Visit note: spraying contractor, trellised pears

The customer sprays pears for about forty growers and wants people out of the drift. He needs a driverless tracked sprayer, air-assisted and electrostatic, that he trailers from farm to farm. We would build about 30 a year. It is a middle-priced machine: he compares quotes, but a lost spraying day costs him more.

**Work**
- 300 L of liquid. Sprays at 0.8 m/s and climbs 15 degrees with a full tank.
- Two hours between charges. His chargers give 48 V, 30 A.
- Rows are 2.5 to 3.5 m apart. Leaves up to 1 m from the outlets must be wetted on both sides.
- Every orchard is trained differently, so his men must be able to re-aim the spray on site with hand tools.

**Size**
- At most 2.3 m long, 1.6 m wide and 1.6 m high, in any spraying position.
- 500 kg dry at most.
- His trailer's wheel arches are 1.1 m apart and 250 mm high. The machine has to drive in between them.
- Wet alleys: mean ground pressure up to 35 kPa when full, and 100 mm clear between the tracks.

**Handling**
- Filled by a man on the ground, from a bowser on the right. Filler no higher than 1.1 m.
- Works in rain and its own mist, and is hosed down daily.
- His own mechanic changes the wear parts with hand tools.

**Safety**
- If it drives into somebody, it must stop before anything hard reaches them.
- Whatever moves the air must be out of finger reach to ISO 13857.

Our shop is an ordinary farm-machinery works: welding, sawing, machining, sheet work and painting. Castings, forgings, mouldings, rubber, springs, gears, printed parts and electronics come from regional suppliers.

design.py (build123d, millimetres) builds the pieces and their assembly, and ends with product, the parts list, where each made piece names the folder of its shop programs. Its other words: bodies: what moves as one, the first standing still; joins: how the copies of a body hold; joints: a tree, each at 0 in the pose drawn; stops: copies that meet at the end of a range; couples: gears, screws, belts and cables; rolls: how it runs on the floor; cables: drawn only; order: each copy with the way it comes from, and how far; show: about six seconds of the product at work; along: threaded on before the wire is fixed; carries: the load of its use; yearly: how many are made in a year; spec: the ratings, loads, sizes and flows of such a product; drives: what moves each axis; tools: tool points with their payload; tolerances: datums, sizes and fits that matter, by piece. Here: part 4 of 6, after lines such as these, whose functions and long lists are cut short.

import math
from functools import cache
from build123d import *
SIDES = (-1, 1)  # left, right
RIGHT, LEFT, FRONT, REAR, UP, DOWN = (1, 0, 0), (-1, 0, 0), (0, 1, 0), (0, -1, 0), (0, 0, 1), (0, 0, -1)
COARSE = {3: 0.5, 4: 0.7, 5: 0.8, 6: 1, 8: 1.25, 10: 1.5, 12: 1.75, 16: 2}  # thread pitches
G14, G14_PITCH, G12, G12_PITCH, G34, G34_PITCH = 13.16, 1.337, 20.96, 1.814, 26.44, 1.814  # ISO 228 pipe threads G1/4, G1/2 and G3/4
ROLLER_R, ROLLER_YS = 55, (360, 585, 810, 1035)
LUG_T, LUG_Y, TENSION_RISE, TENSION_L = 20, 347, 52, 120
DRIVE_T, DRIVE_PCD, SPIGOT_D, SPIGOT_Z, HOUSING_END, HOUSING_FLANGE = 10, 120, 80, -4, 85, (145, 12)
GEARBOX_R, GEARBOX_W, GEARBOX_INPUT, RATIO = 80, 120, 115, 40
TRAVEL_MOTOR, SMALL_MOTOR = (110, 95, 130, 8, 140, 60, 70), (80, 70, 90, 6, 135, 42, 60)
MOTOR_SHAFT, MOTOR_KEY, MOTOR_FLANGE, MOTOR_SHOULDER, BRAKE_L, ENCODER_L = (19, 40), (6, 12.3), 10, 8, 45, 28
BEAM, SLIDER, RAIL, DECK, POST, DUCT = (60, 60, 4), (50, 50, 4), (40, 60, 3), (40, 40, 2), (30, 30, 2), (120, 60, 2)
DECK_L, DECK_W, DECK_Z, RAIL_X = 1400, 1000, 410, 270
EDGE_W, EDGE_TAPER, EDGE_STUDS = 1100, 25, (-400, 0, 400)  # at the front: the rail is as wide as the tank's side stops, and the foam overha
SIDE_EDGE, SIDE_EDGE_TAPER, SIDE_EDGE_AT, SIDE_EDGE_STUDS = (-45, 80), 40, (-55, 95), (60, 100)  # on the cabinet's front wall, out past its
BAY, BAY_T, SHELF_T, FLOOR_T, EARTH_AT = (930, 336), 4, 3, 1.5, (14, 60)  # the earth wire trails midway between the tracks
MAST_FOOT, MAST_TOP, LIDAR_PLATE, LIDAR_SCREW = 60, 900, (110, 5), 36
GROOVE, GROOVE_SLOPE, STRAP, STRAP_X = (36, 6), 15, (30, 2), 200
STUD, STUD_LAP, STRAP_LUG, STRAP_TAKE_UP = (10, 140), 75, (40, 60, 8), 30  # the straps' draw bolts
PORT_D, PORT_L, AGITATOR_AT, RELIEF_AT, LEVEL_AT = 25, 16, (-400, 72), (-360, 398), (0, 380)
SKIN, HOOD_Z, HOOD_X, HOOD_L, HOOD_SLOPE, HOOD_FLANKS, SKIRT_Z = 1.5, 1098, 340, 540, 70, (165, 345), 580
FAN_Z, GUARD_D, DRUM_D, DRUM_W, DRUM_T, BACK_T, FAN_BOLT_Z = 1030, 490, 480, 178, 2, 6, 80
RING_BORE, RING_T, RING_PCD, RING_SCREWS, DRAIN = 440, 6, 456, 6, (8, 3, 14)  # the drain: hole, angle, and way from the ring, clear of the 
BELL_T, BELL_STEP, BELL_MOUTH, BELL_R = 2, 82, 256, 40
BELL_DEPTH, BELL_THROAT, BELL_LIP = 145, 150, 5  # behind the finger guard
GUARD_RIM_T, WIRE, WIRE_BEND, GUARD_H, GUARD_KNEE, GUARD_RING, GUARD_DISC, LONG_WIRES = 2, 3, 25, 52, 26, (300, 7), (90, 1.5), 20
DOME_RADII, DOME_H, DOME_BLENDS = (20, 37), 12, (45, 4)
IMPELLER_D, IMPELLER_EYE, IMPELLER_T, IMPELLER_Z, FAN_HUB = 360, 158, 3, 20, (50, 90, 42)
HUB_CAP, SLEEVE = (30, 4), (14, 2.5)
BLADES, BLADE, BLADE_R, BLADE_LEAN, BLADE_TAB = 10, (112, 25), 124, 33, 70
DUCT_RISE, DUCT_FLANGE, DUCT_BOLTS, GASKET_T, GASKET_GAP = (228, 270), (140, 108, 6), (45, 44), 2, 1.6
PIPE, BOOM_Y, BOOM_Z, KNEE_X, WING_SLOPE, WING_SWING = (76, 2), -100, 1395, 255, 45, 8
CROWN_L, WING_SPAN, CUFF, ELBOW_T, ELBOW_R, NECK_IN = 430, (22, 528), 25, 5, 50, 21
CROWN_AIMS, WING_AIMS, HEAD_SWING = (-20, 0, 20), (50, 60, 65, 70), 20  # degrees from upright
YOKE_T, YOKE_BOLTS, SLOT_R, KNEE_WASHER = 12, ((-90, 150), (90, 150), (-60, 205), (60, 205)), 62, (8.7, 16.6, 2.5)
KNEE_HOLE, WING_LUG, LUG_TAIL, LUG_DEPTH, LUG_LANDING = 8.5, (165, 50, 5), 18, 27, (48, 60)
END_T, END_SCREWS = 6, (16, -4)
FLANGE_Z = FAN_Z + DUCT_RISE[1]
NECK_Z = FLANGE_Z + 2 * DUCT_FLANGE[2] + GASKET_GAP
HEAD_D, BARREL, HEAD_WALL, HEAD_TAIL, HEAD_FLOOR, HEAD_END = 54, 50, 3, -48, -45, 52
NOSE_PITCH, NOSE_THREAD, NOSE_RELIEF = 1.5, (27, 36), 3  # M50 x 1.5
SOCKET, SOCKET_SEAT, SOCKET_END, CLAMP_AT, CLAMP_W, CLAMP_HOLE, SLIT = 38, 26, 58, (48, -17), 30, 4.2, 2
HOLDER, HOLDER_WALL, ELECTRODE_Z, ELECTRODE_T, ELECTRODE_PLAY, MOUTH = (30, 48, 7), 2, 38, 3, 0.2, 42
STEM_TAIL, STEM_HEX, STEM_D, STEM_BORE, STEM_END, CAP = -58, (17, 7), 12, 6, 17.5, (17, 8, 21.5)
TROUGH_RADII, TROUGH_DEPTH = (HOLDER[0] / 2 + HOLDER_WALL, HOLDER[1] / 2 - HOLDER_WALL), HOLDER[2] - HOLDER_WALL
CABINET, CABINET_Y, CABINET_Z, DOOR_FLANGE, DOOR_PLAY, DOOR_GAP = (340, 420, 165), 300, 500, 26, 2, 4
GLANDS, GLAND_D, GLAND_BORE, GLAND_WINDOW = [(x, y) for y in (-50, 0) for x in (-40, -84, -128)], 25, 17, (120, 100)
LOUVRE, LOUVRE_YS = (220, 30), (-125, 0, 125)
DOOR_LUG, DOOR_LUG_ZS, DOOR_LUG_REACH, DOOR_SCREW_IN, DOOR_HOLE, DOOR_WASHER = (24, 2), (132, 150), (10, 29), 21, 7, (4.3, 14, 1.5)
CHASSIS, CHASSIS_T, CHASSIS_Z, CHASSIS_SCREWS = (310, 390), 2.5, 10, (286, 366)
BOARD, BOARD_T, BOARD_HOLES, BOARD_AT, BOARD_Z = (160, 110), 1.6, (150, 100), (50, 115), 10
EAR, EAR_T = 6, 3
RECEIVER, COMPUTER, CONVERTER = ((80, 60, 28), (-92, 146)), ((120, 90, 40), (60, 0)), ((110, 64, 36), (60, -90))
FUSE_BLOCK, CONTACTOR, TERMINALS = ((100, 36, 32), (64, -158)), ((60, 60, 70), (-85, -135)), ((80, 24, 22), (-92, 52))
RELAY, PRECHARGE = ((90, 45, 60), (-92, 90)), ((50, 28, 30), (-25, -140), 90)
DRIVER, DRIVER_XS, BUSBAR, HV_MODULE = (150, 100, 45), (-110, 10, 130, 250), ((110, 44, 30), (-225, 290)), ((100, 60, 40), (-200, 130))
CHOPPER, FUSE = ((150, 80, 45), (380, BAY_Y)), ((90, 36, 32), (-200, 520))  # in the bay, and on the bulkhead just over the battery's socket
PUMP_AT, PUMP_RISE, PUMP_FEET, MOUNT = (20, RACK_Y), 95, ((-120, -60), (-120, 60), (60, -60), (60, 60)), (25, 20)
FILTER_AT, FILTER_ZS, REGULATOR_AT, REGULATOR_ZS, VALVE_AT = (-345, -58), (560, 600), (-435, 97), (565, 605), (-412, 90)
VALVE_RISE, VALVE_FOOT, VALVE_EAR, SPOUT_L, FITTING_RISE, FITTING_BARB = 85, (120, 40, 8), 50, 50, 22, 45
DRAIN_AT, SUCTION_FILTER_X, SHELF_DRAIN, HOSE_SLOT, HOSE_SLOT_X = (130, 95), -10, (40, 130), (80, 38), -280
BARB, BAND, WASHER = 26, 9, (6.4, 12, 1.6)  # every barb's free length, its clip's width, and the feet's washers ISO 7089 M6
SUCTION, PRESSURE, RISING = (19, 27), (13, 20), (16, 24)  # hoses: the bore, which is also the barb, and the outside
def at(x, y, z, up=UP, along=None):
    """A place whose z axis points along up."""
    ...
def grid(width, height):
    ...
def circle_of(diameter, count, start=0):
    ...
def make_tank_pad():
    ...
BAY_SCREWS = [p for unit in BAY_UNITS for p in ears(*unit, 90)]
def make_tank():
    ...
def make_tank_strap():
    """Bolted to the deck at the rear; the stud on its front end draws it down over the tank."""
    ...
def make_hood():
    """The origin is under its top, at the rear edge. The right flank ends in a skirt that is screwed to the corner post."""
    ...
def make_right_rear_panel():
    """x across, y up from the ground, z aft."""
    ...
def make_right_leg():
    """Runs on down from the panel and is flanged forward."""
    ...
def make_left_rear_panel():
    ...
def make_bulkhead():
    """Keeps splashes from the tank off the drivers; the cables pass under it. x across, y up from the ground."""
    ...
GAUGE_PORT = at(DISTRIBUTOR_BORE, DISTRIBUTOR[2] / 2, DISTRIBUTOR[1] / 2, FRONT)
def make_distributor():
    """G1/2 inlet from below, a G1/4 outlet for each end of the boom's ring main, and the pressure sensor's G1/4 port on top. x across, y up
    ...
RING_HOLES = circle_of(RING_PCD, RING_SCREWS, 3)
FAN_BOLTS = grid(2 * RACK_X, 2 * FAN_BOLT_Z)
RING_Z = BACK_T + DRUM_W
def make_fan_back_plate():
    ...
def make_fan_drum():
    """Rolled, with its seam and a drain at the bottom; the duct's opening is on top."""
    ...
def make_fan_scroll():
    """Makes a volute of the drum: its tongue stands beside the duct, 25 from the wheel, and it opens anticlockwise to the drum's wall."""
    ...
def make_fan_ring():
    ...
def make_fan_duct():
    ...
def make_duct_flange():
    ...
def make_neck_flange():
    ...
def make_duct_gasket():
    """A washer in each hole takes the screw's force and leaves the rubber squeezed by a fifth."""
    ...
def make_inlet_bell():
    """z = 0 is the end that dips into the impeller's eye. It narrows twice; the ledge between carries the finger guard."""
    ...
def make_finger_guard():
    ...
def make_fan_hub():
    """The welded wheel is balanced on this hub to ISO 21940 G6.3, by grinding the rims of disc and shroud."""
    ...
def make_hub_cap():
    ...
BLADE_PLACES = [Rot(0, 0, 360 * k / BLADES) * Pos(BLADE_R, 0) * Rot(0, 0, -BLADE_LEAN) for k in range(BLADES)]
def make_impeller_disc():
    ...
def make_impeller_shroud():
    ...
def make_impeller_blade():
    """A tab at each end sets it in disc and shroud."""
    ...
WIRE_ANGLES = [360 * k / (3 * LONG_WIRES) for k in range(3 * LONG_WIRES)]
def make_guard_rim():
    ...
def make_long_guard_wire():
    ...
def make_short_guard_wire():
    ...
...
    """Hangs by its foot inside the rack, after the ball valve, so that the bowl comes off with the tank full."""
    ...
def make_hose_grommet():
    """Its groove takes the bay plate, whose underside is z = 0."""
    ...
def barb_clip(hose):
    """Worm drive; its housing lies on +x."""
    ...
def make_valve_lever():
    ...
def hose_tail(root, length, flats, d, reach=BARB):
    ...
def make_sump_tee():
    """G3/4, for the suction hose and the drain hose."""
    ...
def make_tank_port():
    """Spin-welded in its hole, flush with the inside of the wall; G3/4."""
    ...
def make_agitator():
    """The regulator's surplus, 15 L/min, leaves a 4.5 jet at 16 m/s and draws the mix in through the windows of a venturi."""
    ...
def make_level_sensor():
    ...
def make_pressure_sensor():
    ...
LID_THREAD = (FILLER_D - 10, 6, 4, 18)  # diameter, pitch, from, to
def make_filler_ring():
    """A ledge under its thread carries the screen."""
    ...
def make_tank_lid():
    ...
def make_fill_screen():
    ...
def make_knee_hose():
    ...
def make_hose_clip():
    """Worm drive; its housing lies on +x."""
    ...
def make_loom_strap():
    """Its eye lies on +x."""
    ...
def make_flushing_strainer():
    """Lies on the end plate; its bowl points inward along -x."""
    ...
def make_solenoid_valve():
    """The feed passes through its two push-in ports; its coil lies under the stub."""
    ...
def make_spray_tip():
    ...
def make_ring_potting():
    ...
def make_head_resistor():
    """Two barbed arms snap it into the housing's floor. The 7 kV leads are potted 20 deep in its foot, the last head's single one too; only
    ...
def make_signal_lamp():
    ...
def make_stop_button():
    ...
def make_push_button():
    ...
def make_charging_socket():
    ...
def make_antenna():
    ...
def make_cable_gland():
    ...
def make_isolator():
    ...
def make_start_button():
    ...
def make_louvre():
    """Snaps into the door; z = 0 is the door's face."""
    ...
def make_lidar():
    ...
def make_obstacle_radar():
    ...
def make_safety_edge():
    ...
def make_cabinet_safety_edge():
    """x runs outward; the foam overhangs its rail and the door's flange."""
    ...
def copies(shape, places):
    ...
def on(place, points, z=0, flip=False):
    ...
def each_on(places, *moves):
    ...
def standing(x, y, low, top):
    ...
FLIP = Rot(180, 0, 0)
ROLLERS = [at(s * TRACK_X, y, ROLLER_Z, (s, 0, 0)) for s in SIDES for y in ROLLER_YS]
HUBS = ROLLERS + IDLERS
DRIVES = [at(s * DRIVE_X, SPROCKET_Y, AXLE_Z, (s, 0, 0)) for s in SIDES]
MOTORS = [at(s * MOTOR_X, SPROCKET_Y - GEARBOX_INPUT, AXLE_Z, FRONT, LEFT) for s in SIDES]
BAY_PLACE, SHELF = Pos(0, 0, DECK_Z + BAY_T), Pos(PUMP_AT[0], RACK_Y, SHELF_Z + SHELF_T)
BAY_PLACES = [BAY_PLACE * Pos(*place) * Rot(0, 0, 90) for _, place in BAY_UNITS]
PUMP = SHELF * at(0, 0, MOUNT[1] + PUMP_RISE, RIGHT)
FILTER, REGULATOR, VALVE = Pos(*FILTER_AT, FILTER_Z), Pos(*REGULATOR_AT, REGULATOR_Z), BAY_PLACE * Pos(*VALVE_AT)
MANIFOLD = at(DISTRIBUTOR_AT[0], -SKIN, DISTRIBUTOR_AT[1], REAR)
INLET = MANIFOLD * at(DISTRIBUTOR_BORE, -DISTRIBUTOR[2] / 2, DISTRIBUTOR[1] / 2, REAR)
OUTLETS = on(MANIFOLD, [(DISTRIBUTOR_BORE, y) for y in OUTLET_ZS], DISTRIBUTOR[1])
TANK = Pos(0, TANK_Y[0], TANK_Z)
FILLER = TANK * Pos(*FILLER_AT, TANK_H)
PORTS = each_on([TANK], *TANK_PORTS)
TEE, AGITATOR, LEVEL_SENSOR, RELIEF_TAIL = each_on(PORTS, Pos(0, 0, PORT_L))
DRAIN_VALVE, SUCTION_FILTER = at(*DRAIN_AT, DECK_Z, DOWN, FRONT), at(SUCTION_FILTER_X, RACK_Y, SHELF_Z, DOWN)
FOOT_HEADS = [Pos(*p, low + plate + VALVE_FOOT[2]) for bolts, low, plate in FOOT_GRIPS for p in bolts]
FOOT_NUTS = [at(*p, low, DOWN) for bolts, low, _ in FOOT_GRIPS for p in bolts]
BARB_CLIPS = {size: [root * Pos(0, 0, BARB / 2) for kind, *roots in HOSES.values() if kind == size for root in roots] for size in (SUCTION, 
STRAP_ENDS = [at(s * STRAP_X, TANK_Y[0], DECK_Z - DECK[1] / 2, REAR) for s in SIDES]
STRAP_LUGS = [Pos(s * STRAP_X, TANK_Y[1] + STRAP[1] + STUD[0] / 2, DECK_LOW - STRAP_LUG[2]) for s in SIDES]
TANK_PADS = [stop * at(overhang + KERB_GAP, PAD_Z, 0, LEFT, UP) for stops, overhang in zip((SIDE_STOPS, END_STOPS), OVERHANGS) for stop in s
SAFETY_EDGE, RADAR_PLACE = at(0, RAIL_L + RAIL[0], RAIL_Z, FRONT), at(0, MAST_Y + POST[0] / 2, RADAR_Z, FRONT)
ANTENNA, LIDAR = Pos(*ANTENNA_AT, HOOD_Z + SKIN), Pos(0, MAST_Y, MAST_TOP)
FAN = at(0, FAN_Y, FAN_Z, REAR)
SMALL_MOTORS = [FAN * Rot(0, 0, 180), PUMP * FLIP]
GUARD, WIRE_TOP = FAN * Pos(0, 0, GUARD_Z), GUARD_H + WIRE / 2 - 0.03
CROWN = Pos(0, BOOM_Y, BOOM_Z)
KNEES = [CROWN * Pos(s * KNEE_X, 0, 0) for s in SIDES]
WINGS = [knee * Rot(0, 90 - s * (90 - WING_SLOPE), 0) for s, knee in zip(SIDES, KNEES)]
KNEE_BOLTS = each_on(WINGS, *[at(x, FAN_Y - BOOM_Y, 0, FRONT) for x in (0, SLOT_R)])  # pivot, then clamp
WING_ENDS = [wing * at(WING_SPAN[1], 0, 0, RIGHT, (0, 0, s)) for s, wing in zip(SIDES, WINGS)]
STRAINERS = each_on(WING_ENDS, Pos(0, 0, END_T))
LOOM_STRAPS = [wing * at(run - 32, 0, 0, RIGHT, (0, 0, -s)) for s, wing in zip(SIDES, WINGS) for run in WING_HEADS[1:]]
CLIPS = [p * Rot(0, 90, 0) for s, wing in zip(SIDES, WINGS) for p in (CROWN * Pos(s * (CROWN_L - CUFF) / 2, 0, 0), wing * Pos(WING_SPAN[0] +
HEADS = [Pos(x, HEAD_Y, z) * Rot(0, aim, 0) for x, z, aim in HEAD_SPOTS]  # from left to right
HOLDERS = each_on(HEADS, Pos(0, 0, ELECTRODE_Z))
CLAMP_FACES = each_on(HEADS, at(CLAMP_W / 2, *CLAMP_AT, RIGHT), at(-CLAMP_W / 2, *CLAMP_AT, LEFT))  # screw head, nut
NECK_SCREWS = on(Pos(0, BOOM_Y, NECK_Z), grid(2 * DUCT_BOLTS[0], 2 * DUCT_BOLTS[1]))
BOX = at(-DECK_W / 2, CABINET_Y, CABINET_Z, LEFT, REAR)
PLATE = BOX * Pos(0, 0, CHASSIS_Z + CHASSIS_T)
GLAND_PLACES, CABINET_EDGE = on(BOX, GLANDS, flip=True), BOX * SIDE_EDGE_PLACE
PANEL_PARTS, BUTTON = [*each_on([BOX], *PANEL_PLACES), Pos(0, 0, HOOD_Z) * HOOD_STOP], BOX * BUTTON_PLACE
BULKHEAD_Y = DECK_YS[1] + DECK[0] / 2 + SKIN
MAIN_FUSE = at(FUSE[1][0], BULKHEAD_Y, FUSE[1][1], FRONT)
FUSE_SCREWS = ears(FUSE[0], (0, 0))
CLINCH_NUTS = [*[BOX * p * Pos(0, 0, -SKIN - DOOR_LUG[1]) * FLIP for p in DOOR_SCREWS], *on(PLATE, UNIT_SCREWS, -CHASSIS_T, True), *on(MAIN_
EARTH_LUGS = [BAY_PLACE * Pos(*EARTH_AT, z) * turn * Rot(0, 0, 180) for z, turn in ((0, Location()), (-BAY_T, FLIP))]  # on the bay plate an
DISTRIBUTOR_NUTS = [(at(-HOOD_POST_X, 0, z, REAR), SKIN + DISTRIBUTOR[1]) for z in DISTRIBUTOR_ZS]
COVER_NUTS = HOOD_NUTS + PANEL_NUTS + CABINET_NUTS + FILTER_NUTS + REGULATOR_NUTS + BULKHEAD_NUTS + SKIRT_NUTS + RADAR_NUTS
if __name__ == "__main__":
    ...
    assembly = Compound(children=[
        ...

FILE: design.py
        BAY_PLACES[4] * flanged_unit(BUSBAR[0], studs=4),  # Busbar-1
        BAY_PLACES[5] * make_hv_module(),  # High-voltage module-1
        BAY_PLACES[6] * flanged_unit(CHOPPER[0], fins=6),  # Brake chopper-1
        *copies(dome_screw(4, 8), on(BAY_PLACE, BAY_SCREWS, EAR_T)),  # Bay screw, nylon patch
        *copies(ring_terminal(*EARTH_TERMINAL), EARTH_LUGS),  # Earth lug
        EARTH_LUGS[0] * Pos(0, 0, 1) * cap_screw(6, 16),  # Earth screw-1
        EARTH_LUGS[1] * Pos(0, 0, 1) * nut(6, 10, 7),  # Earth nut-1

        TANK * make_tank(),  # Tank-1
        *copies(make_tank_port(), PORTS),  # Tank port
        TEE * make_sump_tee(),  # Sump tee-1
        AGITATOR * make_agitator(),  # Agitator-1
        RELIEF_TAIL * hose_tail(G34, 12, 32, PRESSURE[0]),  # Relief tail-1
        LEVEL_SENSOR * make_level_sensor(),  # Level sensor-1
        FILLER * make_filler_ring(),  # Filler ring-1
        FILLER * make_fill_screen(),  # Fill screen-1
        FILLER * make_tank_lid(),  # Tank lid-1
        *copies(make_tank_pad(), TANK_PADS),  # Tank pad
        *copies(make_tank_strap(), [TANK * Pos(s * STRAP_X, 0, 0) for s in SIDES]),  # Tank strap
        *copies(hex_bolt(8, 20), each_on(STRAP_ENDS, Pos(0, 0, STRAP[1]))),  # Strap bolt, thread lock
        *copies(make_strap_stud(), each_on(STRAP_LUGS, Pos(0, 0, STRAP_LUG[2] + STRAP_TAKE_UP + STUD_LAP - STUD[1]))),  # Strap stud
        *copies(ring_of(10.5, 20, 2), each_on(STRAP_LUGS, FLIP)),  # Strap washer
        *copies(nut(10, 16, 11.4), each_on(STRAP_LUGS, FLIP * Pos(0, 0, 2))),  # Strap nut
        PUMP * make_pump_case(),  # Pump case-1
        PUMP * FLIP * make_pump_crank(),  # Pump crank-1
        PUMP * BREATHER_PORT * make_pump_breather(),  # Pump breather-1
        *copies(motor_stator(SMALL_MOTOR), SMALL_MOTORS),  # Small motor stator
        *copies(motor_rotor(SMALL_MOTOR), [FAN, PUMP * FLIP]),  # Small motor rotor
        *copies(cap_screw(6, 16), on(SMALL_MOTORS[0], circle_of(SMALL_MOTOR[2], 4, 45), -MOTOR_FLANGE, True)),  # Fan motor screw
        *copies(cap_screw(6, 20), on(SMALL_MOTORS[1], circle_of(SMALL_MOTOR[2], 4, 45), -MOTOR_FLANGE, True)),  # Pump motor screw
        *copies(make_rubber_mount(), on(SHELF, PUMP_FEET)),  # Rubber mount
        *copies(nut(6, 10, 7), on(SHELF, PUMP_FEET, -SHELF_T, True)),  # Mount nut
        *copies(cap_screw(6, 16), on(SHELF, PUMP_FEET, MOUNT[1] + 6)),  # Pump foot screw
        VALVE * make_ball_valve(),  # Ball valve-1
        VALVE * make_valve_lever(),  # Valve lever-1
        Pos(HOSE_SLOT_X, VALVE_AT[1], DECK_Z) * make_hose_grommet(),  # Hose grommet-1
        DRAIN_VALVE * make_drain_valve(),  # Drain valve-1
        DRAIN_VALVE * make_valve_lever(),  # Drain lever-1
        DRAIN_VALVE * Pos(0, 0, SPOUT_END) * make_drain_cap(),  # Drain cap-1
        SUCTION_FILTER * make_suction_filter(),  # Suction filter-1
        *copies(ring_of(*WASHER), FOOT_HEADS + FOOT_NUTS),  # Foot washer
        *copies(cap_screw(6, 25), each_on(FOOT_HEADS, Pos(0, 0, WASHER[2]))),  # Foot screw
        *copies(nut(6, 10, 7), each_on(FOOT_NUTS, Pos(0, 0, WASHER[2]))),  # Foot nut
        *copies(barb_clip(SUCTION), BARB_CLIPS[SUCTION]),  # Suction hose clip
        *copies(barb_clip(PRESSURE), BARB_CLIPS[PRESSURE]),  # Pressure hose clip
        *copies(barb_clip(RISING), BARB_CLIPS[RISING]),  # Rising hose clip
        REGULATOR * make_regulator_body(),  # Regulator body-1
        REGULATOR * make_regulator_cap(),  # Regulator cap-1
        REGULATOR * make_pressure_gauge(),  # Pressure gauge-1
        FILTER * make_filter_head(),  # Filter head-1
        FILTER * make_filter_bowl(),  # Filter bowl-1
        MANIFOLD * make_distributor(),  # Distributor-1
        *copies(ring_of(6.4, 18, 1.6), [place * Pos(0, 0, grip) for place, grip in DISTRIBUTOR_NUTS]),  # Distributor washer
        *copies(cap_screw(6, 50), [place * Pos(0, 0, grip + 1.6) for place, grip in DISTRIBUTOR_NUTS]),  # Distributor screw, thread lock
        INLET * hose_tail(G12, 12, 24, RISING[0]),  # Inlet tail-1
        *copies(hose_tail(G14, 9, 16, 13, 17), OUTLETS),  # Outlet fitting
        MANIFOLD * GAUGE_PORT * make_pressure_sensor(),  # Pressure sensor-1

        Pos(0, 0, HOOD_Z) * make_hood(),  # Hood-1
        at(0, 0, 0, REAR) * make_right_rear_panel(),  # Right rear panel-1
        at(0, 0, 0, REAR) * make_right_leg(),  # Right leg-1
        at(0, 0, 0, REAR) * make_left_rear_panel(),  # Left rear panel-1
        at(0, BULKHEAD_Y, 0, REAR) * make_bulkhead(),  # Bulkhead-1
        MAIN_FUSE * flanged_unit(FUSE[0], studs=2),  # Main fuse-1
        *copies(dome_screw(6, 16), [place * Pos(0, 0, grip) for place, grip in COVER_NUTS]),  # Cover screw, thread lock
        ANTENNA * make_antenna(),  # Antenna-1
        *copies(nut(16, 22, 5), each_on([ANTENNA, BUTTON], Pos(0, 0, -SKIN) * FLIP)),  # Thin nut
        LIDAR * Pos(0, 0, LIDAR_PLATE[1]) * make_lidar(),  # Lidar-1
        *copies(cap_screw(6, 16), on(LIDAR, circle_of(2 * LIDAR_SCREW, 2), 0, True)),  # Lidar screw, thread lock
        RADAR_PLACE * make_obstacle_radar(),  # Obstacle radar-1
        SAFETY_EDGE * make_safety_edge(),  # Safety edge-1

        CABINET_EDGE * make_cabinet_safety_edge(),  # Cabinet safety edge-1
        *copies(nut(6, 10, 7), on(SAFETY_EDGE, [(x, 0) for x in EDGE_STUDS], -RAIL[0], True) + on(CABINET_EDGE, grid(*SIDE_EDGE_STUDS), -SKIN, True)),  # Edge nut

        FAN * make_fan_back_plate(),  # Fan back plate-1
        FAN * Pos(0, 0, BACK_T) * make_fan_drum(),  # Fan drum-1
        FAN * make_fan_scroll(),  # Fan scroll-1
        FAN * Pos(0, 0, RING_Z) * make_fan_ring(),  # Fan ring-1
        Pos(0, BOOM_Y, FAN_Z + sum(DUCT_RISE) / 2) * make_fan_duct(),  # Fan duct-1
        Pos(0, BOOM_Y, FLANGE_Z) * make_duct_flange(),  # Duct flange-1
        *copies(weld_nut(), on(FAN, [*FAN_BOLTS, *YOKE_BOLTS], BACK_T)),  # Back plate nut
        *copies(hex_bolt(8, 45), on(FAN, FAN_BOLTS, -POST[0], True)),  # Fan bolt
        FAN * make_fan_hub(),  # Fan hub-1
        FAN * Pos(0, 0, FAN_HUB[2]) * make_hub_cap(),  # Hub cap-1
        FAN * Pos(0, 0, FAN_HUB[2] + HUB_CAP[1]) * cap_screw(6, 20),  # Hub screw, thread lock-1
        FAN * Pos(0, 0, IMPELLER_Z) * make_impeller_disc(),  # Impeller disc-1
        *copies(make_impeller_blade(), [FAN * p * Pos(0, 0, IMPELLER_Z + IMPELLER_T + BLADE[1] / 2) * Rot(90, 0, 0) for p in BLADE_PLACES]),  # Impeller blade
        FAN * Pos(0, 0, IMPELLER_Z + IMPELLER_T + BLADE[1]) * make_impeller_shroud(),  # Impeller shroud-1
        *copies(cap_screw(6, 12), on(FAN, circle_of(sum(FAN_HUB[:2]) / 2, 4, 45), IMPELLER_Z + IMPELLER_T)),  # Impeller screw, thread lock
        FAN * Pos(0, 0, RING_Z + RING_T - BELL_DEPTH) * make_inlet_bell(),  # Inlet bell-1
        FAN * Pos(0, 0, RING_Z + RING_T - BELL_STEP + BELL_T) * make_finger_guard(),  # Finger guard-1
        GUARD * Pos(0, 0, -GUARD_RIM_T) * make_guard_rim(),  # Guard rim-1
        *copies(make_long_guard_wire(), [GUARD * Rot(0, 0, a) for a in WIRE_ANGLES[::3]]),  # Long guard wire
        *copies(make_short_guard_wire(), [GUARD * Rot(0, 0, a) for k, a in enumerate(WIRE_ANGLES) if k % 3]),  # Short guard wire
        GUARD * Pos(0, 0, WIRE_TOP) * make_guard_ring(),  # Guard ring-1
        GUARD * Pos(0, 0, WIRE_TOP + DOME_H + GUARD_DISC[1]) * FLIP * make_guard_disc(),  # Guard disc-1
        *copies(dome_screw(6, 12), on(GUARD, RING_HOLES)),  # Guard screw, thread lock

        Pos(0, BOOM_Y, FLANGE_Z + DUCT_FLANGE[2] + (GASKET_GAP - GASKET_T) / 2) * make_duct_gasket(),  # Duct gasket-1
        *copies(ring_of(6.4, 12, GASKET_GAP), each_on(NECK_SCREWS, Pos(0, 0, -DUCT_FLANGE[2] - GASKET_GAP))),  # Gasket washer
        Pos(0, BOOM_Y, NECK_Z - DUCT_FLANGE[2]) * make_neck_flange(),  # Neck flange-1
        standing(0, BOOM_Y, NECK_Z, BOOM_Z - NECK_IN) * make_boom_neck(),  # Boom neck-1
        *copies(cap_screw(6, 16), NECK_SCREWS),  # Neck screw, thread lock
        CROWN * make_crown_pipe(),  # Crown pipe-1
        FAN * Pos(0, 0, -YOKE_T) * make_boom_yoke(),  # Boom yoke-1
        *copies(hex_bolt(8, 25), on(FAN, YOKE_BOLTS, -YOKE_T, True)),  # Yoke bolt
        *copies(make_wing_pipe(), WINGS),  # Wing pipe
        *copies(make_wing_lug(), WINGS),  # Wing lug
        *copies(make_wing_end_plate(), WING_ENDS),  # Wing end plate
        *copies(make_air_stub(), each_on(HEADS, at(0, SOCKET_SEAT, 0, FRONT))),  # Air stub
        *copies(hex_bolt(8, 30), each_on(KNEE_BOLTS, Pos(0, 0, YOKE_T + KNEE_WASHER[2]))),  # Knee bolt
        *copies(ring_of(*KNEE_WASHER), each_on(KNEE_BOLTS, Pos(0, 0, YOKE_T))),  # Knee washer
        *copies(weld_nut(), each_on(KNEE_BOLTS, FLIP * Pos(0, 0, WING_LUG[2]))),  # Knee nut
        *copies(make_knee_hose(), [KNEES[0] * Rot(0, 0, 180), KNEES[1]]),  # Knee hose
        *copies(make_hose_clip(), CLIPS),  # Hose clip
        *copies(make_loom_strap(), LOOM_STRAPS),  # Loom strap
        *copies(make_flushing_strainer(), STRAINERS),  # Flushing strainer
        *copies(dome_screw(6, 12), [p for strainer in STRAINERS for p in on(strainer, [(x, 0) for x in END_SCREWS], 4)]),  # Strainer screw, thread lock
        *copies(make_head_housing(), HEADS),  # Head housing
        *copies(make_nozzle_stem(), HEADS),  # Nozzle stem
        *copies(make_spray_tip(), each_on(HEADS, Pos(0, 0, STEM_END))),  # Spray tip
        *copies(make_tip_cap(), HEADS),  # Tip cap
        *copies(make_ring_holder(), HOLDERS),  # Ring holder
        *copies(make_induction_ring(), each_on(HOLDERS, Pos(0, 0, TROUGH_DEPTH - ELECTRODE_T))),  # Induction ring
        *copies(make_ring_potting(), HOLDERS),  # Ring potting
        *copies(make_head_resistor(), HEADS),  # Head resistor
        *copies(make_deflector(), HEADS),  # Deflector
        *copies(make_solenoid_valve(), HEADS),  # Solenoid valve
        *copies(ring_of(4.3, 9, 0.8), CLAMP_FACES),  # Head clamp washer
        *copies(cap_screw(4, 40), each_on(CLAMP_FACES[::2], Pos(0, 0, 0.8))),  # Head clamp screw
        *copies(nut(4, 7, 5), each_on(CLAMP_FACES[1::2], Pos(0, 0, 0.8))),  # Head clamp nut

        BOX * make_cabinet(),  # Cabinet-1
        *copies(make_door_lug(), each_on([BOX], *DOOR_LUGS)),  # Door lug
        *copies(ring_of(4, 7.1, CHASSIS_Z), on(BOX, grid(*CHASSIS_SCREWS))),  # Plate standoff
        *copies(make_clinch_nut(), CLINCH_NUTS),  # Clinch nut
        *copies(make_cable_gland(), GLAND_PLACES),  # Cable gland
        *copies(nut(GLAND_D, 32, 6), on(BOX, GLANDS, SKIN)),  # Gland nut
        BOX * Pos(0, 0, CHASSIS_Z) * make_mounting_plate(),  # Mounting plate-1
        *copies(dome_screw(4, 10), on(PLATE, grid(*CHASSIS_SCREWS))),  # Plate screw, thread lock
        PLATE * Pos(*RECEIVER[1]) * flanged_unit(RECEIVER[0]),  # Receiver-1
        PLATE * Pos(*COMPUTER[1]) * flanged_unit(COMPUTER[0], fins=9),  # Computer-1
        PLATE * Pos(*CONVERTER[1]) * flanged_unit(CONVERTER[0], fins=6),  # Converter-1
        PLATE * Pos(*FUSE_BLOCK[1]) * flanged_unit(FUSE_BLOCK[0], studs=6),  # Fuse block-1
        PLATE * Pos(*CONTACTOR[1]) * flanged_unit(CONTACTOR[0], studs=2, can=True),  # Contactor-1
        PLATE * Pos(*TERMINALS[1]) * flanged_unit(TERMINALS[0], studs=5),  # Terminal strip-1
        PLATE * Pos(*RELAY[1]) * flanged_unit(RELAY[0]),  # Stop relay-1
        PLATE * Pos(*PRECHARGE[1]) * Rot(0, 0, PRECHARGE[2]) * flanged_unit(PRECHARGE[0]),  # Precharge module-1
        *copies(dome_screw(4, 8), on(PLATE, UNIT_SCREWS, EAR_T) + on(MAIN_FUSE, FUSE_SCREWS, EAR_T)),  # Unit screw, thread lock
        *copies(ring_of(3, 4.2, BOARD_Z), on(PLATE, BOARD_SCREWS, -CHASSIS_T)),  # Board standoff
        PLATE * Pos(*BOARD_AT, BOARD_Z - CHASSIS_T) * make_control_board(),  # Control board-1
        *copies(dome_screw(3, 6), on(PLATE, BOARD_SCREWS, BOARD_Z - CHASSIS_T + BOARD_T)),  # Board screw
        PANEL_PARTS[0] * make_isolator(),  # Isolator-1
        *copies(make_stop_button(), [PANEL_PARTS[1], PANEL_PARTS[-1]]),  # Emergency stop button
        PANEL_PARTS[2] * make_signal_lamp(),  # Signal lamp-1
        PANEL_PARTS[3] * make_charging_socket(),  # Charging socket-1
        PANEL_PARTS[4] * make_push_button(),  # Back-off button-1
        PANEL_PARTS[5] * make_push_button(),  # Brake release button-1
        *copies(nut(22, 28, 6), each_on(PANEL_PARTS, Pos(0, 0, -SKIN) * FLIP)),  # Panel nut
        BUTTON * make_start_button(),  # Start button-1
        BOX * Pos(0, 0, DOOR_Z) * FLIP * make_cabinet_door(),  # Cabinet door-1
        BOX * Pos(0, 0, CABINET[2] - DOOR_GAP / 2) * make_door_gasket(),  # Door gasket-1
        *copies(make_louvre(), on(BOX, [(0, y) for y in LOUVRE_YS], DOOR_Z)),  # Louvre
        *copies(ring_of(*DOOR_WASHER), each_on([BOX], *DOOR_SCREWS)),  # Door washer
        *copies(dome_screw(4, 10), [BOX * p * Pos(0, 0, DOOR_WASHER[2]) for p in DOOR_SCREWS]),  # Door screw
    ])


# ---------------------------------------------------------------- product

S235, DC01, STAINLESS, ALUMINIUM = "mild steel S235", "steel DC01", "stainless steel 304", "aluminium 5052-H32"
BLACK, BLUE, CREAM, GREY, WHITE = "black paint", "#0f6cc0 paint", "#e9e6c8 paint", "#a9ada6 paint", "white plastic"


def made(material, finish, *names, **more):
    return {name: {"folder": name.lower().replace(" ", "_"), "material": material, "finish": finish, **more} for name in names}


def standard(size, *names, finish="zinc steel"):
    return {name: {"bought": size, "finish": finish} for name in names}


def bought(name, what, material, finish, grams, *threads, **more):
    return {name: {"bought": what, "material": material, "finish": finish, "grams": grams, **({"threads": list(threads)} if threads else {}), **more}}


def thread(male, d, pitch, start, end, place=Location()):
    return {"male": male, "d": d, "pitch": pitch, "from": tuple((place * Pos(0, 0, start)).position), "to": tuple((place * Pos(0, 0, end)).position)}


def tapped(d, points, start, end, place=Location()):
    return [thread(False, d, COARSE[d], start, end, place * Pos(*p)) for p in points]


def names(piece, numbers):
    """Copies by their numbers, or the first so many."""
    return [f"{piece}-{k}" for k in (range(1, numbers + 1) if isinstance(numbers, int) else numbers)]


def share(piece, k, count):
    """The kth set of count copies."""
    return names(piece, range((k - 1) * count + 1, k * count + 1))


def first(*pieces, k=1):
    return [f"{piece}-{k}" for piece in pieces]


def join(kind, these, those):
    return [[a, b, kind] for a in these for b in those]


def pairs(kind, these, those):
    return [[a, b, kind] for a, b in zip(these, those, strict=True)]


def put(these, way=None, travel=0):
    return {"put": these, **({"from": tuple(way), "travel": travel} if way else {})}


def aside(name, steps, way, travel):
    """Built on the bench, then put in as one."""
    return [{"group": name, "steps": steps}, put([f"@{name}"], way, travel)]


def along(place, sign=1):
    return tuple(round(sign * v, 6) for v in place.z_axis.direction)


def singly(these, places, travel, sign=1):
    return [put([name], along(place, sign), travel) for name, place in zip(these, places, strict=True)]


def hinge(name, parent, place, axis, **more):
    return {"name": name, "type": "hinge", "on": parent, "moves": name, "at": tuple(place.position), "axis": axis, **more}


TRAVEL_MOTOR_NAME = "brushless servo motor 48 V 1500 W 3000 rpm 4.8 N m, 110 flange, with 5 N m spring brake and 1000 line encoder"
SMALL_MOTOR_NAME = "brushless motor 48 V 750 W 3000 rpm 2.4 N m, 80 flange, with Hall sensors and encoder"
GEARBOX_NAME, PUMP_NAME = "bevel-helical gearbox 40:1, hollow shaft 28, 400 N m", "three-diaphragm pump 20 L/min 20 bar"
REGULATOR_NAME, FILTER_NAME, VALVE_NAME = "pressure regulator G1/2 with relief valve, damper and gauge", "line filter G1/2, 150 micron", "angle ball valve, barbs 19, flange mount"
DRAIN_NAME, DRIVE_BEARING_NAME = "angle ball valve 19 with G3/4 spout, flange mount", "ball bearing 6206-2RS C3, 30 x 62 x 16"
HUB_BEARING_NAME = "ball bearing 6204-2RS C3, 20 x 47 x 14"
LID_NAME = "tank lid 200 with spin-weld neck, seal, breather and 100 mesh fill screen"
PANEL_THREAD = (22, 1.5)

PIECES = {
    **made(S235, BLACK, "Track beam", "Roller channel", "Cross member", "Riser", "Main rail", "Drive plate", "Drive stay", "Deck tube", "Strap tube", "Left side rail",
           "Right side rail", "Dropper", "Bumper", "Fan post", "Post sleeve", "Rack post", "Rack cross bar", "Rack side bar", "Pump shelf", "Left hood post", "Right hood post",
           "Front hood post", "Hood brace", "Hood bar", "Corner post", "Side post", "Side tie", "Fan tie", "Cabinet post", "Bay plate", "Tank floor", "Mast foot", "Mast",
           "Lidar plate", "Idler disc", "Fork cheek", "Fork bridge", "Fork slider", "Battery tray", "Tank strap", "Boom yoke",
           "Front strap tube", "Strap lug", "Side stop", "End stop", "Front bumper", "Rack eye", "Post cap"),
    **made(S235, BLACK, "Tension lug", threads=[thread(False, 16, COARSE[16], 0, LUG_T, Pos(0, TENSION_RISE - BEAM[1] / 2))]),
    **made("steel C45", BLACK, "Road roller", "Idler hub", "Bearing housing", "Sprocket hub"),
    **made("steel C45", "zinc steel", "Axle", "Shaft cap"),
    **made("alloy steel 42CrMo4", "blackened steel", "Sprocket shaft"),
    **made("wear steel 450 HB", BLACK, "Sprocket"),
    **made(S235, BLUE, "Fan back plate", "Fan drum", "Fan scroll", "Fan ring", "Fan duct", "Duct flange"),
    **made(DC01, BLUE, "Hood", "Right rear panel", "Right leg", "Left rear panel"),
    **made(DC01, BLACK, "Bulkhead"),
    **made(S235, GREY, "Crown pipe", "Wing pipe", "Air stub", "Wing lug", "Wing end plate"),
    **made(S235, BLACK, "Boom neck", "Neck flange"),
    **made(ALUMINIUM, "aluminium", "Impeller disc", "Impeller blade", "Impeller shroud", "Inlet bell", "Finger guard"),
    **made("aluminium 6061-T6", "aluminium", "Fan hub"),
    **made(STAINLESS, "stainless steel", "Guard rim", "Long guard wire", "Short guard wire", "Guard ring", "Guard disc", "Hub cap", "Axle sleeve"),
    **made("brass C360", "brass", "Induction ring"),
    **made("PVC", WHITE, "Ring holder"),
    **made("HDPE", "#cfcdb8 plastic", "Tank"),
    **made("acetal (POM)", WHITE, "Head housing", threads=[thread(True, BARREL, NOSE_PITCH, ELECTRODE_Z, NOSE_THREAD[0] - 2)]),
    **made("acetal (POM)", WHITE, "Deflector", threads=[thread(False, BARREL, NOSE_PITCH, *NOSE_THREAD)]),
    **made("acetal (POM)", "black plastic", "Distributor"),
    **made("brass C360", "brass", "Nozzle stem", threads=[thread(True, *t) for t in STEM_THREADS]),
    **made("brass C360", "brass", "Tip cap", threads=[thread(False, STEM_D, 1, CAP[1], STEM_END + 0.3)]),
    **made("rubber EPDM", "black rubber", "Duct gasket", "Tank pad"),
    **made("foam", "black rubber", "Door gasket"),
    **made(DC01, CREAM, "Cabinet", "Cabinet door", "Door lug"),
    **made("galvanised steel DX51D", "zinc steel", "Mounting plate"),
    **made("FR4", "green", "Control board"),
    # Screws are set with medium thread lock unless a nylon patch, a lock nut or wedge-lock washers hold them; the door's go in dry.
    **standard("ISO4017 M8x20", "Battery bolt", "Tray bolt, thread lock", "Strap bolt, thread lock"),
    **standard("ISO4017 M8x25", "Yoke bolt", "Fork clamp screw"), **standard("ISO4017 M8x30", "Knee bolt"), **standard("ISO4017 M8x45", "Fan bolt"),
    **standard("ISO4017 M10x25", "Axle bolt, thread lock"), **standard("ISO4017 M12x30", "Shaft bolt, thread lock"), **standard("ISO4017 M16x120", "Tension screw"),
    **standard("ISO4762 M4x40", "Head clamp screw"), **standard("ISO4762 M6x12", "Impeller screw, thread lock"),
    **standard("ISO4762 M6x16", "Fan motor screw", "Pump foot screw", "Lidar screw, thread lock", "Neck screw, thread lock", "Earth screw"),
    **standard("ISO4762 M6x20", "Pump motor screw", "Hub screw, thread lock"), **standard("ISO4762 M6x25", "Foot screw"), **standard("ISO4762 M6x50", "Distributor screw, thread lock"),
    **standard("ISO4762 M8x25", "Travel motor screw"), **standard("ISO4762 M10x30", "Sprocket screw"),
    **standard("ISO4762 M10x35", "Idler screw"), **standard("ISO4762 M10x40", "Housing screw"),
    **standard("ISO7380 M4x8", "Bay screw, nylon patch", "Unit screw, thread lock"), **standard("ISO7380 M4x10", "Plate screw, thread lock", "Door screw"),
    **standard("ISO7380 M6x12", "Guard screw, thread lock", "Strainer screw, thread lock"), **standard("ISO7380 M6x16", "Cover screw, thread lock"),
    **standard("ISO7045 M3x6", "Board screw"),
    **standard("ISO7089 M4", "Head clamp washer"), **standard("ISO7089 M6", "Gasket washer", "Foot washer"), **standard("ISO7089 M10", "Strap washer"),
    **standard("ISO10511 M4", "Head clamp nut"), **standard("ISO7040 M6", "Mount nut", "Earth nut", "Edge nut", "Foot nut"), **standard("ISO7040 M8", "Battery nut"),
    **standard("ISO7040 M10", "Strap nut"), **standard("ISO4032 M8", "Fork clamp lock nut"), **standard("ISO4032 M16", "Tension lock nut"),
    **standard("CLINCH M4", "Clinch nut"), **standard("STANDOFF M4x10", "Plate standoff"), **standard("STANDOFF M3x10", "Board standoff"),
    **bought("Knee washer", "wedge-lock washer pair DIN 25201 M8, wide", "steel", "zinc steel", 3),
    **bought("Circlip", "circlip DIN 471 30 x 1.5", "spring steel", "blackened steel", 3, flexible=True),
    **bought("Back plate nut", "weld nut DIN 929 M8", "mild steel S235", BLUE, 6, thread(False, 8, COARSE[8], 0, 6.5)),
    **bought("Beam nut", "weld nut DIN 929 M8", "mild steel S235", BLACK, 6, thread(False, 8, COARSE[8], 0, 6.5)),
    **bought("Strap stud", "weld stud DIN 525 M10 x 140", "mild steel S235", BLACK, 80, thread(True, STUD[0], COARSE[10], 0, 55)),
    **bought("Axle shim", "slotted shim 15.4 x 32, from a set 0.5 to 1.5 thick", "stainless steel", "stainless steel", 4),
    **bought("Axle washer", "hardened washer DIN 6340 10.5 x 28 x 4", "steel", "zinc steel", 17),
    **bought("Door washer", "bonded washer 4.3 x 14, stainless with EPDM face", "stainless steel", "stainless steel", 1),
    **bought("Ring potting", "epoxy potting compound", "epoxy resin", "black plastic", 2),
    **bought("Head resistor", "snap-in high-voltage resistor 100 MOhm 10 kV, potted onto the 20 kV silicone harness, IP67", "PA6", "black plastic", 12),
    **bought("Earth lug", "crimp ring terminal M6, toothed, flag type", "copper", "steel", 2),
    **bought("Cable clip", "push-in cable clip 12, for a 6.5 hole", "PA6", "black plastic", 1),
    **bought("Large cable clip", "push-in cable clip 24, for a 6.5 hole", "PA6", "black plastic", 2),
    **bought("Hose holder", "push-in hose clip 28, for a 6.5 hole", "PA6", "black plastic", 2),
    **bought("Charging socket", "charging socket 22 mm, 48 V 30 A, with cap and fused lead", "PA6-GF30", "black plastic", 45, thread(True, *PANEL_THREAD, 0, -30)),
    **bought("Rivet nut", "rivet nut M6, flush head", "steel", "zinc steel", 3, thread(False, 6, 1, 0, -14)),
    **bought("Large rivet nut", "rivet nut M8, flush head", "steel", "zinc steel", 5, thread(False, 8, COARSE[8], 0, -14)),
    **bought("Knee nut", "weld nut DIN 929 M8", "mild steel S235", GREY, 6, thread(False, 8, COARSE[8], 0, 6.5)),
    **bought("Start button", "sealed push button 16 mm, two NO contacts", "stainless steel", "#7a5a2a plastic", 20, thread(True, 16, 1.5, 0, -24)),
    **bought("Back-off button", "sealed hold-to-run push button 22 mm, two NO contacts", "PA6", "yellow plastic", 35, thread(True, *PANEL_THREAD, 0, -30)),
    **bought("Brake release button", "sealed hold-to-run push button 22 mm, 24 V 3 A, one NO and two NC contacts", "PA6", "blue plastic", 40, thread(True, *PANEL_THREAD, 0, -30)),
    **bought("Deck plug", "ribbed tube plug 40 x 40", "LDPE", "black plastic", 8),
    **bought("Rail plug", "ribbed tube plug 40 x 60", "LDPE", "black plastic", 11),
    **bought("Post plug", "ribbed tube plug 30 x 30", "LDPE", "black plastic", 5),
    **bought("Rubber track", "rubber track 180 x 72 x 40 with steel cores", "rubber", "black rubber", 22000),
    **bought("Hub seal", "lip seal DIN 3760 28 x 47 x 7", "rubber NBR", "black rubber", 14),
    **bought("Drive seal", "lip seal DIN 3760 45 x 62 x 8", "rubber NBR", "black rubber", 18),
    **bought("Hub bearing inner ring", HUB_BEARING_NAME, "steel", "steel", 35),
    **bought("Hub bearing outer ring", HUB_BEARING_NAME, "steel", "steel", 75),
    **bought("Drive bearing inner ring", DRIVE_BEARING_NAME, "steel", "steel", 65),
    **bought("Drive bearing outer ring", DRIVE_BEARING_NAME, "steel", "steel", 135),
    **bought("Key", "parallel key DIN 6885 A 8 x 7 x 80", "steel", "steel", 34),
    **bought("Distributor washer", "washer ISO 7093 M6", "stainless steel", "stainless steel", 3),
    **bought("Gearbox case", GEARBOX_NAME, "aluminium", "dark grey paint", 5500, *tapped(10, circle_of(DRIVE_PCD, 4, 45), 0, -22),
             *tapped(8, circle_of(TRAVEL_MOTOR[2], 4, 45), 0, 20, GEARBOX_MOTOR)),
    **bought("Gearbox output", GEARBOX_NAME, "steel", "steel", 3000),
    **bought("Gearbox input", GEARBOX_NAME, "steel", "steel", 400),
    **bought("Travel motor stator", TRAVEL_MOTOR_NAME, "aluminium", BLACK, 5200),
    **bought("Travel motor rotor", TRAVEL_MOTOR_NAME, "steel", "steel", 2000),
    **bought("Travel motor brake", TRAVEL_MOTOR_NAME, "steel", "dark grey paint", 1500),
    **bought("Travel motor encoder", TRAVEL_MOTOR_NAME, "aluminium", BLACK, 200),
    **bought("Small motor stator", SMALL_MOTOR_NAME, "aluminium", BLACK, 2300),
    **bought("Small motor rotor", SMALL_MOTOR_NAME, "steel", "steel", 900, thread(False, 6, 1, MOTOR_SHAFT[1], MOTOR_SHAFT[1] - 18)),
    **bought("Battery", "lithium iron phosphate battery 48 V 100 Ah with BMS protection and thermistor", "steel", "dark grey paint", 45000),
    **bought("Travel driver", "sealed servo driver 48 V, 40 A, 100 A peak, CAN, safe torque off, separately fed brake output with release input", "aluminium", "black anodised aluminium", 900),
    **bought("Small motor driver", "sealed brushless driver 48 V, 20 A, 50 A peak, CAN, safe torque off", "aluminium", "black anodised aluminium", 800),
    **bought("Busbar", "covered two-pole fused distribution block 48 V 200 A", "PA6-GF30", "black plastic", 300),
    **bought("High-voltage module", "potted high-voltage module 24 V to 7 kV 0.5 mA with bleeder and sealed 20 kV connector", "ABS", "black plastic", 350),
    **bought("Brake chopper", "sealed brake chopper 58 V with resistor, 300 W, 3 kW peak", "aluminium", "black anodised aluminium", 900),
    **bought("Tank port", "spin-weld boss G3/4", "HDPE", "black plastic", 15, thread(False, G34, G34_PITCH, PORT_L, 1)),
    **bought("Sump tee", "hose tee G3/4 x 19 x 19 with seal and swivel nut", "PP", "black plastic", 30, thread(True, G34, G34_PITCH, 0, -12)),
    **bought("Relief tail", "hose tail G3/4 x 13 with seal", "PP", "black plastic", 15, thread(True, G34, G34_PITCH, 0, -12)),
    **bought("Agitator", "venturi jet agitator G3/4 x 13, 4.5 jet, with seal", "PP", "black plastic", 45, thread(True, G34, G34_PITCH, 0, -12)),
    **bought("Level sensor", "ultrasonic level sensor G3/4, 24 V 0.5 W, 4 to 20 mA, with seal", "PP", "black plastic", 90, thread(True, G34, G34_PITCH, 0, -12)),
    **bought("Pressure sensor", "pressure transmitter G1/4, 16 bar, 24 V 0.5 W, 4 to 20 mA, with seal", "stainless steel", "stainless steel", 60, thread(True, G14, G14_PITCH, 0, -9)),
    **bought("Filler ring", LID_NAME, "HDPE", "black plastic", 180, thread(False, *LID_THREAD)),
    **bought("Fill screen", LID_NAME, "PP", WHITE, 150),
    **bought("Tank lid", LID_NAME, "PP", "black plastic", 250, thread(True, *LID_THREAD)),
    **bought("Pump case", PUMP_NAME, "aluminium", "#a8401a paint", 4200, *tapped(6, circle_of(SMALL_MOTOR[2], 4, 45), 0, -14), thread(False, G14, G14_PITCH, 0, -11, BREATHER_PORT)),
    **bought("Pump crank", PUMP_NAME, "steel", "steel", 650),
    **bought("Pump breather", "oil expansion cup G1/4 with breather and seal", "PA6", "#e6d8b4 plastic", 40, thread(True, G14, G14_PITCH, 0, -9)),
    **bought("Suction filter", "suction filter 60 L/min, 50 mesh, with screw-on bowl and two elbow barbs 19, flange mount", "PP", "black plastic", 380),
    **bought("Hose grommet", "oval open grommet for an 80 x 38 slot in 4 mm plate", "rubber EPDM", "black rubber", 10),
    **bought("Suction hose clip", "worm-drive hose clip DIN 3017 20-32 x 9", "stainless steel", "stainless steel", 14),
    **bought("Pressure hose clip", "worm-drive hose clip DIN 3017 12-22 x 9", "stainless steel", "stainless steel", 12),
    **bought("Rising hose clip", "worm-drive hose clip DIN 3017 16-27 x 9", "stainless steel", "stainless steel", 13),
    **bought("Rubber mount", "anti-vibration mount 25 x 20, M6 stud and M6 bush", "rubber", "black rubber", 25, thread(True, 6, 1, 0, -12), thread(False, 6, 1, MOUNT[1], MOUNT[1] - 12)),
    **bought("Ball valve", VALVE_NAME, "PP", "light grey plastic", 280),
    **bought("Drain valve", DRAIN_NAME, "PP", "black plastic", 270, thread(True, G34, G34_PITCH, SPOUT_END, SPOUT_END - 16)),
    **bought("Drain lever", DRAIN_NAME, "PP", "black plastic", 30),
    **bought("Drain cap", "blanking cap G3/4 with seal", "PP", "black plastic", 10, thread(False, G34, G34_PITCH, -12, 0)),
    **bought("Valve lever", VALVE_NAME, "PP", "#c0303a plastic", 30),
    **bought("Regulator body", REGULATOR_NAME, "brass", "#b5642a paint", 700),
    **bought("Regulator cap", REGULATOR_NAME, "PA6-GF30", "#1c3a66 plastic", 200),
    **bought("Pressure gauge", REGULATOR_NAME, "stainless steel", BLACK, 180),
    **bought("Filter head", FILTER_NAME, "PP", "#1c2c66 plastic", 200),
    **bought("Filter bowl", FILTER_NAME, "PP", WHITE, 160),
    **bought("Inlet tail", "hose tail G1/2 x 16 with seal", "PP", "black plastic", 12, thread(True, G12, G12_PITCH, 0, -12)),
    **bought("Outlet fitting", "push-in fitting G1/4 x 8 with seal", "PP", "#2a7fd0 plastic", 8, thread(True, G14, G14_PITCH, 0, -9)),
    **bought("Antenna", "RTK satellite and radio antenna, M16 stud", "ASA", WHITE, 350, thread(True, 16, 1.5, 0, -14)),
    **bought("Thin nut", "lock nut M16 x 1.5", "stainless steel", "stainless steel", 8, thread(False, 16, 1.5, 0, 5)),
    **bought("Lidar", "16-line lidar 24 V 10 W", "aluminium", "dark grey paint", 830, *tapped(6, circle_of(2 * LIDAR_SCREW, 2), 0, 14)),
    **bought("Obstacle radar", "obstacle radar 24 V 3 W, 120 x 60 degrees, 0.1 to 15 m", "PBT-GF30", "black plastic", 160),
    **bought("Safety edge", "two-channel foam safety bumper 150 x 300 x 1150 on its rail, 200 overtravel, NC contacts, M6 studs", "foam", "black rubber", 5500,
             *[thread(True, 6, 1, -RAIL[0] - 10, 10 - RAIL[0], Pos(x, 0)) for x in EDGE_STUDS]),
    **bought("Cabinet safety edge", "two-channel foam safety bumper 150 x 300 x 125 on its sealed rail, 200 overtravel, NC contacts, M6 studs", "foam", "black rubber", 650,
             *[thread(True, 6, 1, -SKIN - 10, 0, Pos(*stud)) for stud in grid(*SIDE_EDGE_STUDS)]),
    **bought("Knee hose", "flexible 45 degree elbow hose 76", "rubber EPDM", "#a9ada6 rubber", 120),
    **bought("Hose clip", "worm-drive hose clip 70-90", "stainless steel", "stainless steel", 30, flexible=True),
    **bought("Loom strap", "nylon cable tie with loom eye", "PA6", WHITE, 16, flexible=True),
    **bought("Flushing strainer", "flushing strainer for 8 mm tube, with clear bowl", "PP", "#2a7f96 plastic", 140),
    **bought("Spray tip", "hollow-cone tip 60 degrees, 0.8 ceramic orifice, with swirl plate, strainer and gasket", "ceramic", "#d8a020 plastic", 2),
    **bought("Solenoid valve", "solenoid nozzle valve 24 V 5 W, G1/4, through ports for 8 mm tube", "PA6-GF30", "#141c30 plastic", 85, thread(False, G14, G14_PITCH, HEAD_TAIL, STEM_TAIL - 1.5)),
    **bought("Cable gland", "cable gland M25, IP68, with a sealing insert 1 x 10, 2 x 5, 3 x 6, 4 x 4 or 5 x 4", "PA6", "black plastic", 18, thread(True, GLAND_D, 1.5, 0, -10)),
    **bought("Gland nut", "lock nut M25 x 1.5", "PA6", "black plastic", 3, thread(False, GLAND_D, 1.5, 0, 6)),
    **bought("Receiver", "RTK and remote-control receiver with inertial unit, 24 V 3 W", "aluminium", "black anodised aluminium", 160),
    **bought("Computer", "fanless embedded computer 24 V 15 W", "aluminium", "aluminium", 520),
    **bought("Converter", "DC converter 48 V to 24 V 10 A, fused", "aluminium", "aluminium", 420),
    **bought("Main fuse", "sealed fuse holder with ANL fuse 150 A 80 V", "PA6-GF30", "black plastic", 140),
    **bought("Fuse block", "covered fuse block 80 V: two 200 A feed studs, fuses 40 A, 10 A and 5 A, minus stud", "PA6-GF30", "black plastic", 180),
    **bought("Precharge module", "precharge module 48 V, 22 Ohm, with contactor output 24 V", "PA6", "black plastic", 70),
    **bought("Contactor", "DC contactor 200 A, 24 V coil with suppressor, mirror contact", "PA6-GF30", "black plastic", 430),
    **bought("Terminal strip", "terminal strip, five poles, 30 A", "PA6", "light grey plastic", 60),
    **bought("Stop relay", "configurable safety relay 24 V 3 W: three two-channel inputs, timed muting, monitored reset and feedback loop, status output, "
             "three separately switched 6 A contacts, flange mount", "PA6", "yellow plastic", 280),
    **bought("Isolator", "battery isolator switch 48 V 200 A", "PA6-GF30", "#40200f plastic", 120, thread(True, *PANEL_THREAD, 0, -45)),
    **bought("Emergency stop button", "latching emergency stop button 22 mm, two NC contacts", "PA6", "red plastic", 60, thread(True, *PANEL_THREAD, 0, -40)),
    **bought("Signal lamp", "LED signal column 24 V 3 W", "PC", "#3f8a8c plastic", 320, thread(True, *PANEL_THREAD, 0, -14)),
    **bought("Panel nut", "lock nut M22 x 1.5", "PA6", "black plastic", 3, thread(False, *PANEL_THREAD, 0, 6)),
    **bought("Louvre", "snap-in vent louvre 220 x 30 with filter mat", "ASA", "#6f7440 plastic", 30),
}

HEAD_COUNT, ROLLER_COUNT, WING_COUNT = len(HEADS), len(ROLLERS), len(WING_AIMS)
HANDS = ("left", "right")
HEAD_PARTS = ("Head housing", "Nozzle stem", "Spray tip", "Tip cap", "Ring holder", "Induction ring", "Ring potting", "Head resistor", "Deflector", "Solenoid valve",
              "Head clamp screw", "Head clamp nut")
HEAD_CARRIERS = ["left wing"] * WING_COUNT + ["frame"] * len(CROWN_AIMS) + ["right wing"] * WING_COUNT
WING_STUBS, CROWN_STUBS = (names("Air stub", WING_COUNT), names("Air stub", range(HEAD_COUNT - WING_COUNT + 1, HEAD_COUNT + 1))), names("Air stub", (5, 6, 7))
HUB_SHELLS = names("Road roller", ROLLER_COUNT) + names("Idler hub", 2)
WIRES = names("Long guard wire", LONG_WIRES) + names("Short guard wire", 2 * LONG_WIRES)
SIDE_RAILS, REAR_HOOD_POSTS = first("Left side rail", "Right side rail"), first("Left hood post", "Right hood post")
STRAP_TUBES = first("Strap tube", "Front strap tube")
DECK_TUBES = names("Deck tube", 4) + STRAP_TUBES

BODIES = {
    "frame": [],
    "fan": first("Small motor rotor", "Fan hub", "Hub cap", "Hub screw, thread lock", "Impeller disc", "Impeller shroud")
           + names("Impeller blade", BLADES) + names("Impeller screw, thread lock", 4),
    "pump": ["Small motor rotor-2", "Pump crank-1"],
    "suction valve": ["Valve lever-1"],
    "drain valve": ["Drain lever-1"],
}

JOINTS = [hinge("fan", "frame", FAN, REAR), hinge("pump", "frame", PUMP, LEFT),
          hinge("suction valve", "frame", VALVE * Pos(0, 0, VALVE_RISE), FRONT, range=[0, 90], holds_by=first("Ball valve", "Valve lever")),
          hinge("drain valve", "frame", DRAIN_VALVE * Pos(0, 0, VALVE_RISE), RIGHT, range=[0, 90], holds_by=first("Drain valve", "Drain lever"))]
COUPLES, STOPS = [], []
for k, (side, hand) in enumerate(zip(SIDES, HANDS), 1):
    track, wing = f"{hand} track", f"{hand} wing"
    BODIES[track] = (first("Sprocket", "Sprocket hub", "Sprocket shaft", "Circlip", "Shaft cap", "Shaft bolt, thread lock", "Gearbox output", k=k)
                     + share("Sprocket screw", k, 6) + [c for piece in ("Key", "Drive bearing inner ring") for c in share(piece, k, 2)])
    BODIES[f"{hand} motor"] = first("Travel motor rotor", "Gearbox input", k=k)
    BODIES[wing] = (first("Wing pipe", "Wing lug", "Wing end plate", "Flushing strainer", k=k) + WING_STUBS[k - 1] + [f"Hose clip-{2 * k}"]
                    + [c for piece in ("Strainer screw, thread lock", "Knee bolt", "Knee washer", "Knee nut") for c in share(piece, k, 2)] + share("Loom strap", k, WING_COUNT - 1))
    JOINTS += [hinge(track, "frame", DRIVES[k - 1], LEFT), hinge(f"{hand} motor", "frame", MOTORS[k - 1], FRONT),
               hinge(wing, "frame", KNEES[k - 1], (0, -side, 0), range=[-WING_SWING, WING_SWING], holds_by=["Boom yoke-1", f"Wing lug-{k}"], flexes=f"Knee hose-{k}")]
    STOPS += [{"joint": wing, "at": end * WING_SWING, "between": [f"Knee bolt-{2 * k}", "Boom yoke-1"]} for end in SIDES]
    COUPLES.append({"follows": f"{hand} motor", "drive": track, "ratio": side * RATIO, "between": first("Gearbox input", "Gearbox output", k=k), "unit": True})
    wheels = [(f"{hand} roller {n}", (k - 1) * len(ROLLER_YS) + n) for n in range(1, len(ROLLER_YS) + 1)]
    for name, hub in [*wheels, (f"{hand} idler", ROLLER_COUNT + k)]:
        rim = [f"Idler disc-{k}", *share("Idler screw", k, 4)] if hub > ROLLER_COUNT else []
        BODIES[name] = [*rim, HUB_SHELLS[hub - 1], *share("Hub bearing outer ring", hub, 2), *share("Hub seal", hub, 2)]
        JOINTS.append(hinge(name, "frame", HUBS[hub - 1], LEFT))
        COUPLES.append({"follows": name, "drive": track, "between": [BODIES[name][0], f"Sprocket-{k}"], "belt": f"Rubber track-{k}"})
for k, (head, carrier) in enumerate(zip(HEADS, HEAD_CARRIERS), 1):
    BODIES[f"head {k}"] = first(*HEAD_PARTS, k=k) + share("Head clamp washer", k, 2)
    JOINTS.append(hinge(f"head {k}", carrier, head, FRONT, range=[-HEAD_SWING, HEAD_SWING], holds_by=first("Head housing", "Air stub", k=k)))
    STOPS += [{"joint": f"head {k}", "at": end * HEAD_SWING, "between": first("Head clamp screw", "Air stub", k=k)} for end in SIDES]

NUT_TUBES = [*["Hood bar-1"] * 3, *["Hood bar-2"] * 3, *["Right hood post-1"] * 2, *["Corner post-1"] * 2, *["Cabinet post-1"] * 2, *["Left side rail-1"] * 2,
             *["Left hood post-1"] * 2, *["Side post-1"] * 2, *["Front hood post-1"] * 2, *["Front hood post-2"] * 2, "Corner post-1",
             *["Mast-1"] * 2, *["Left hood post-1"] * 2]
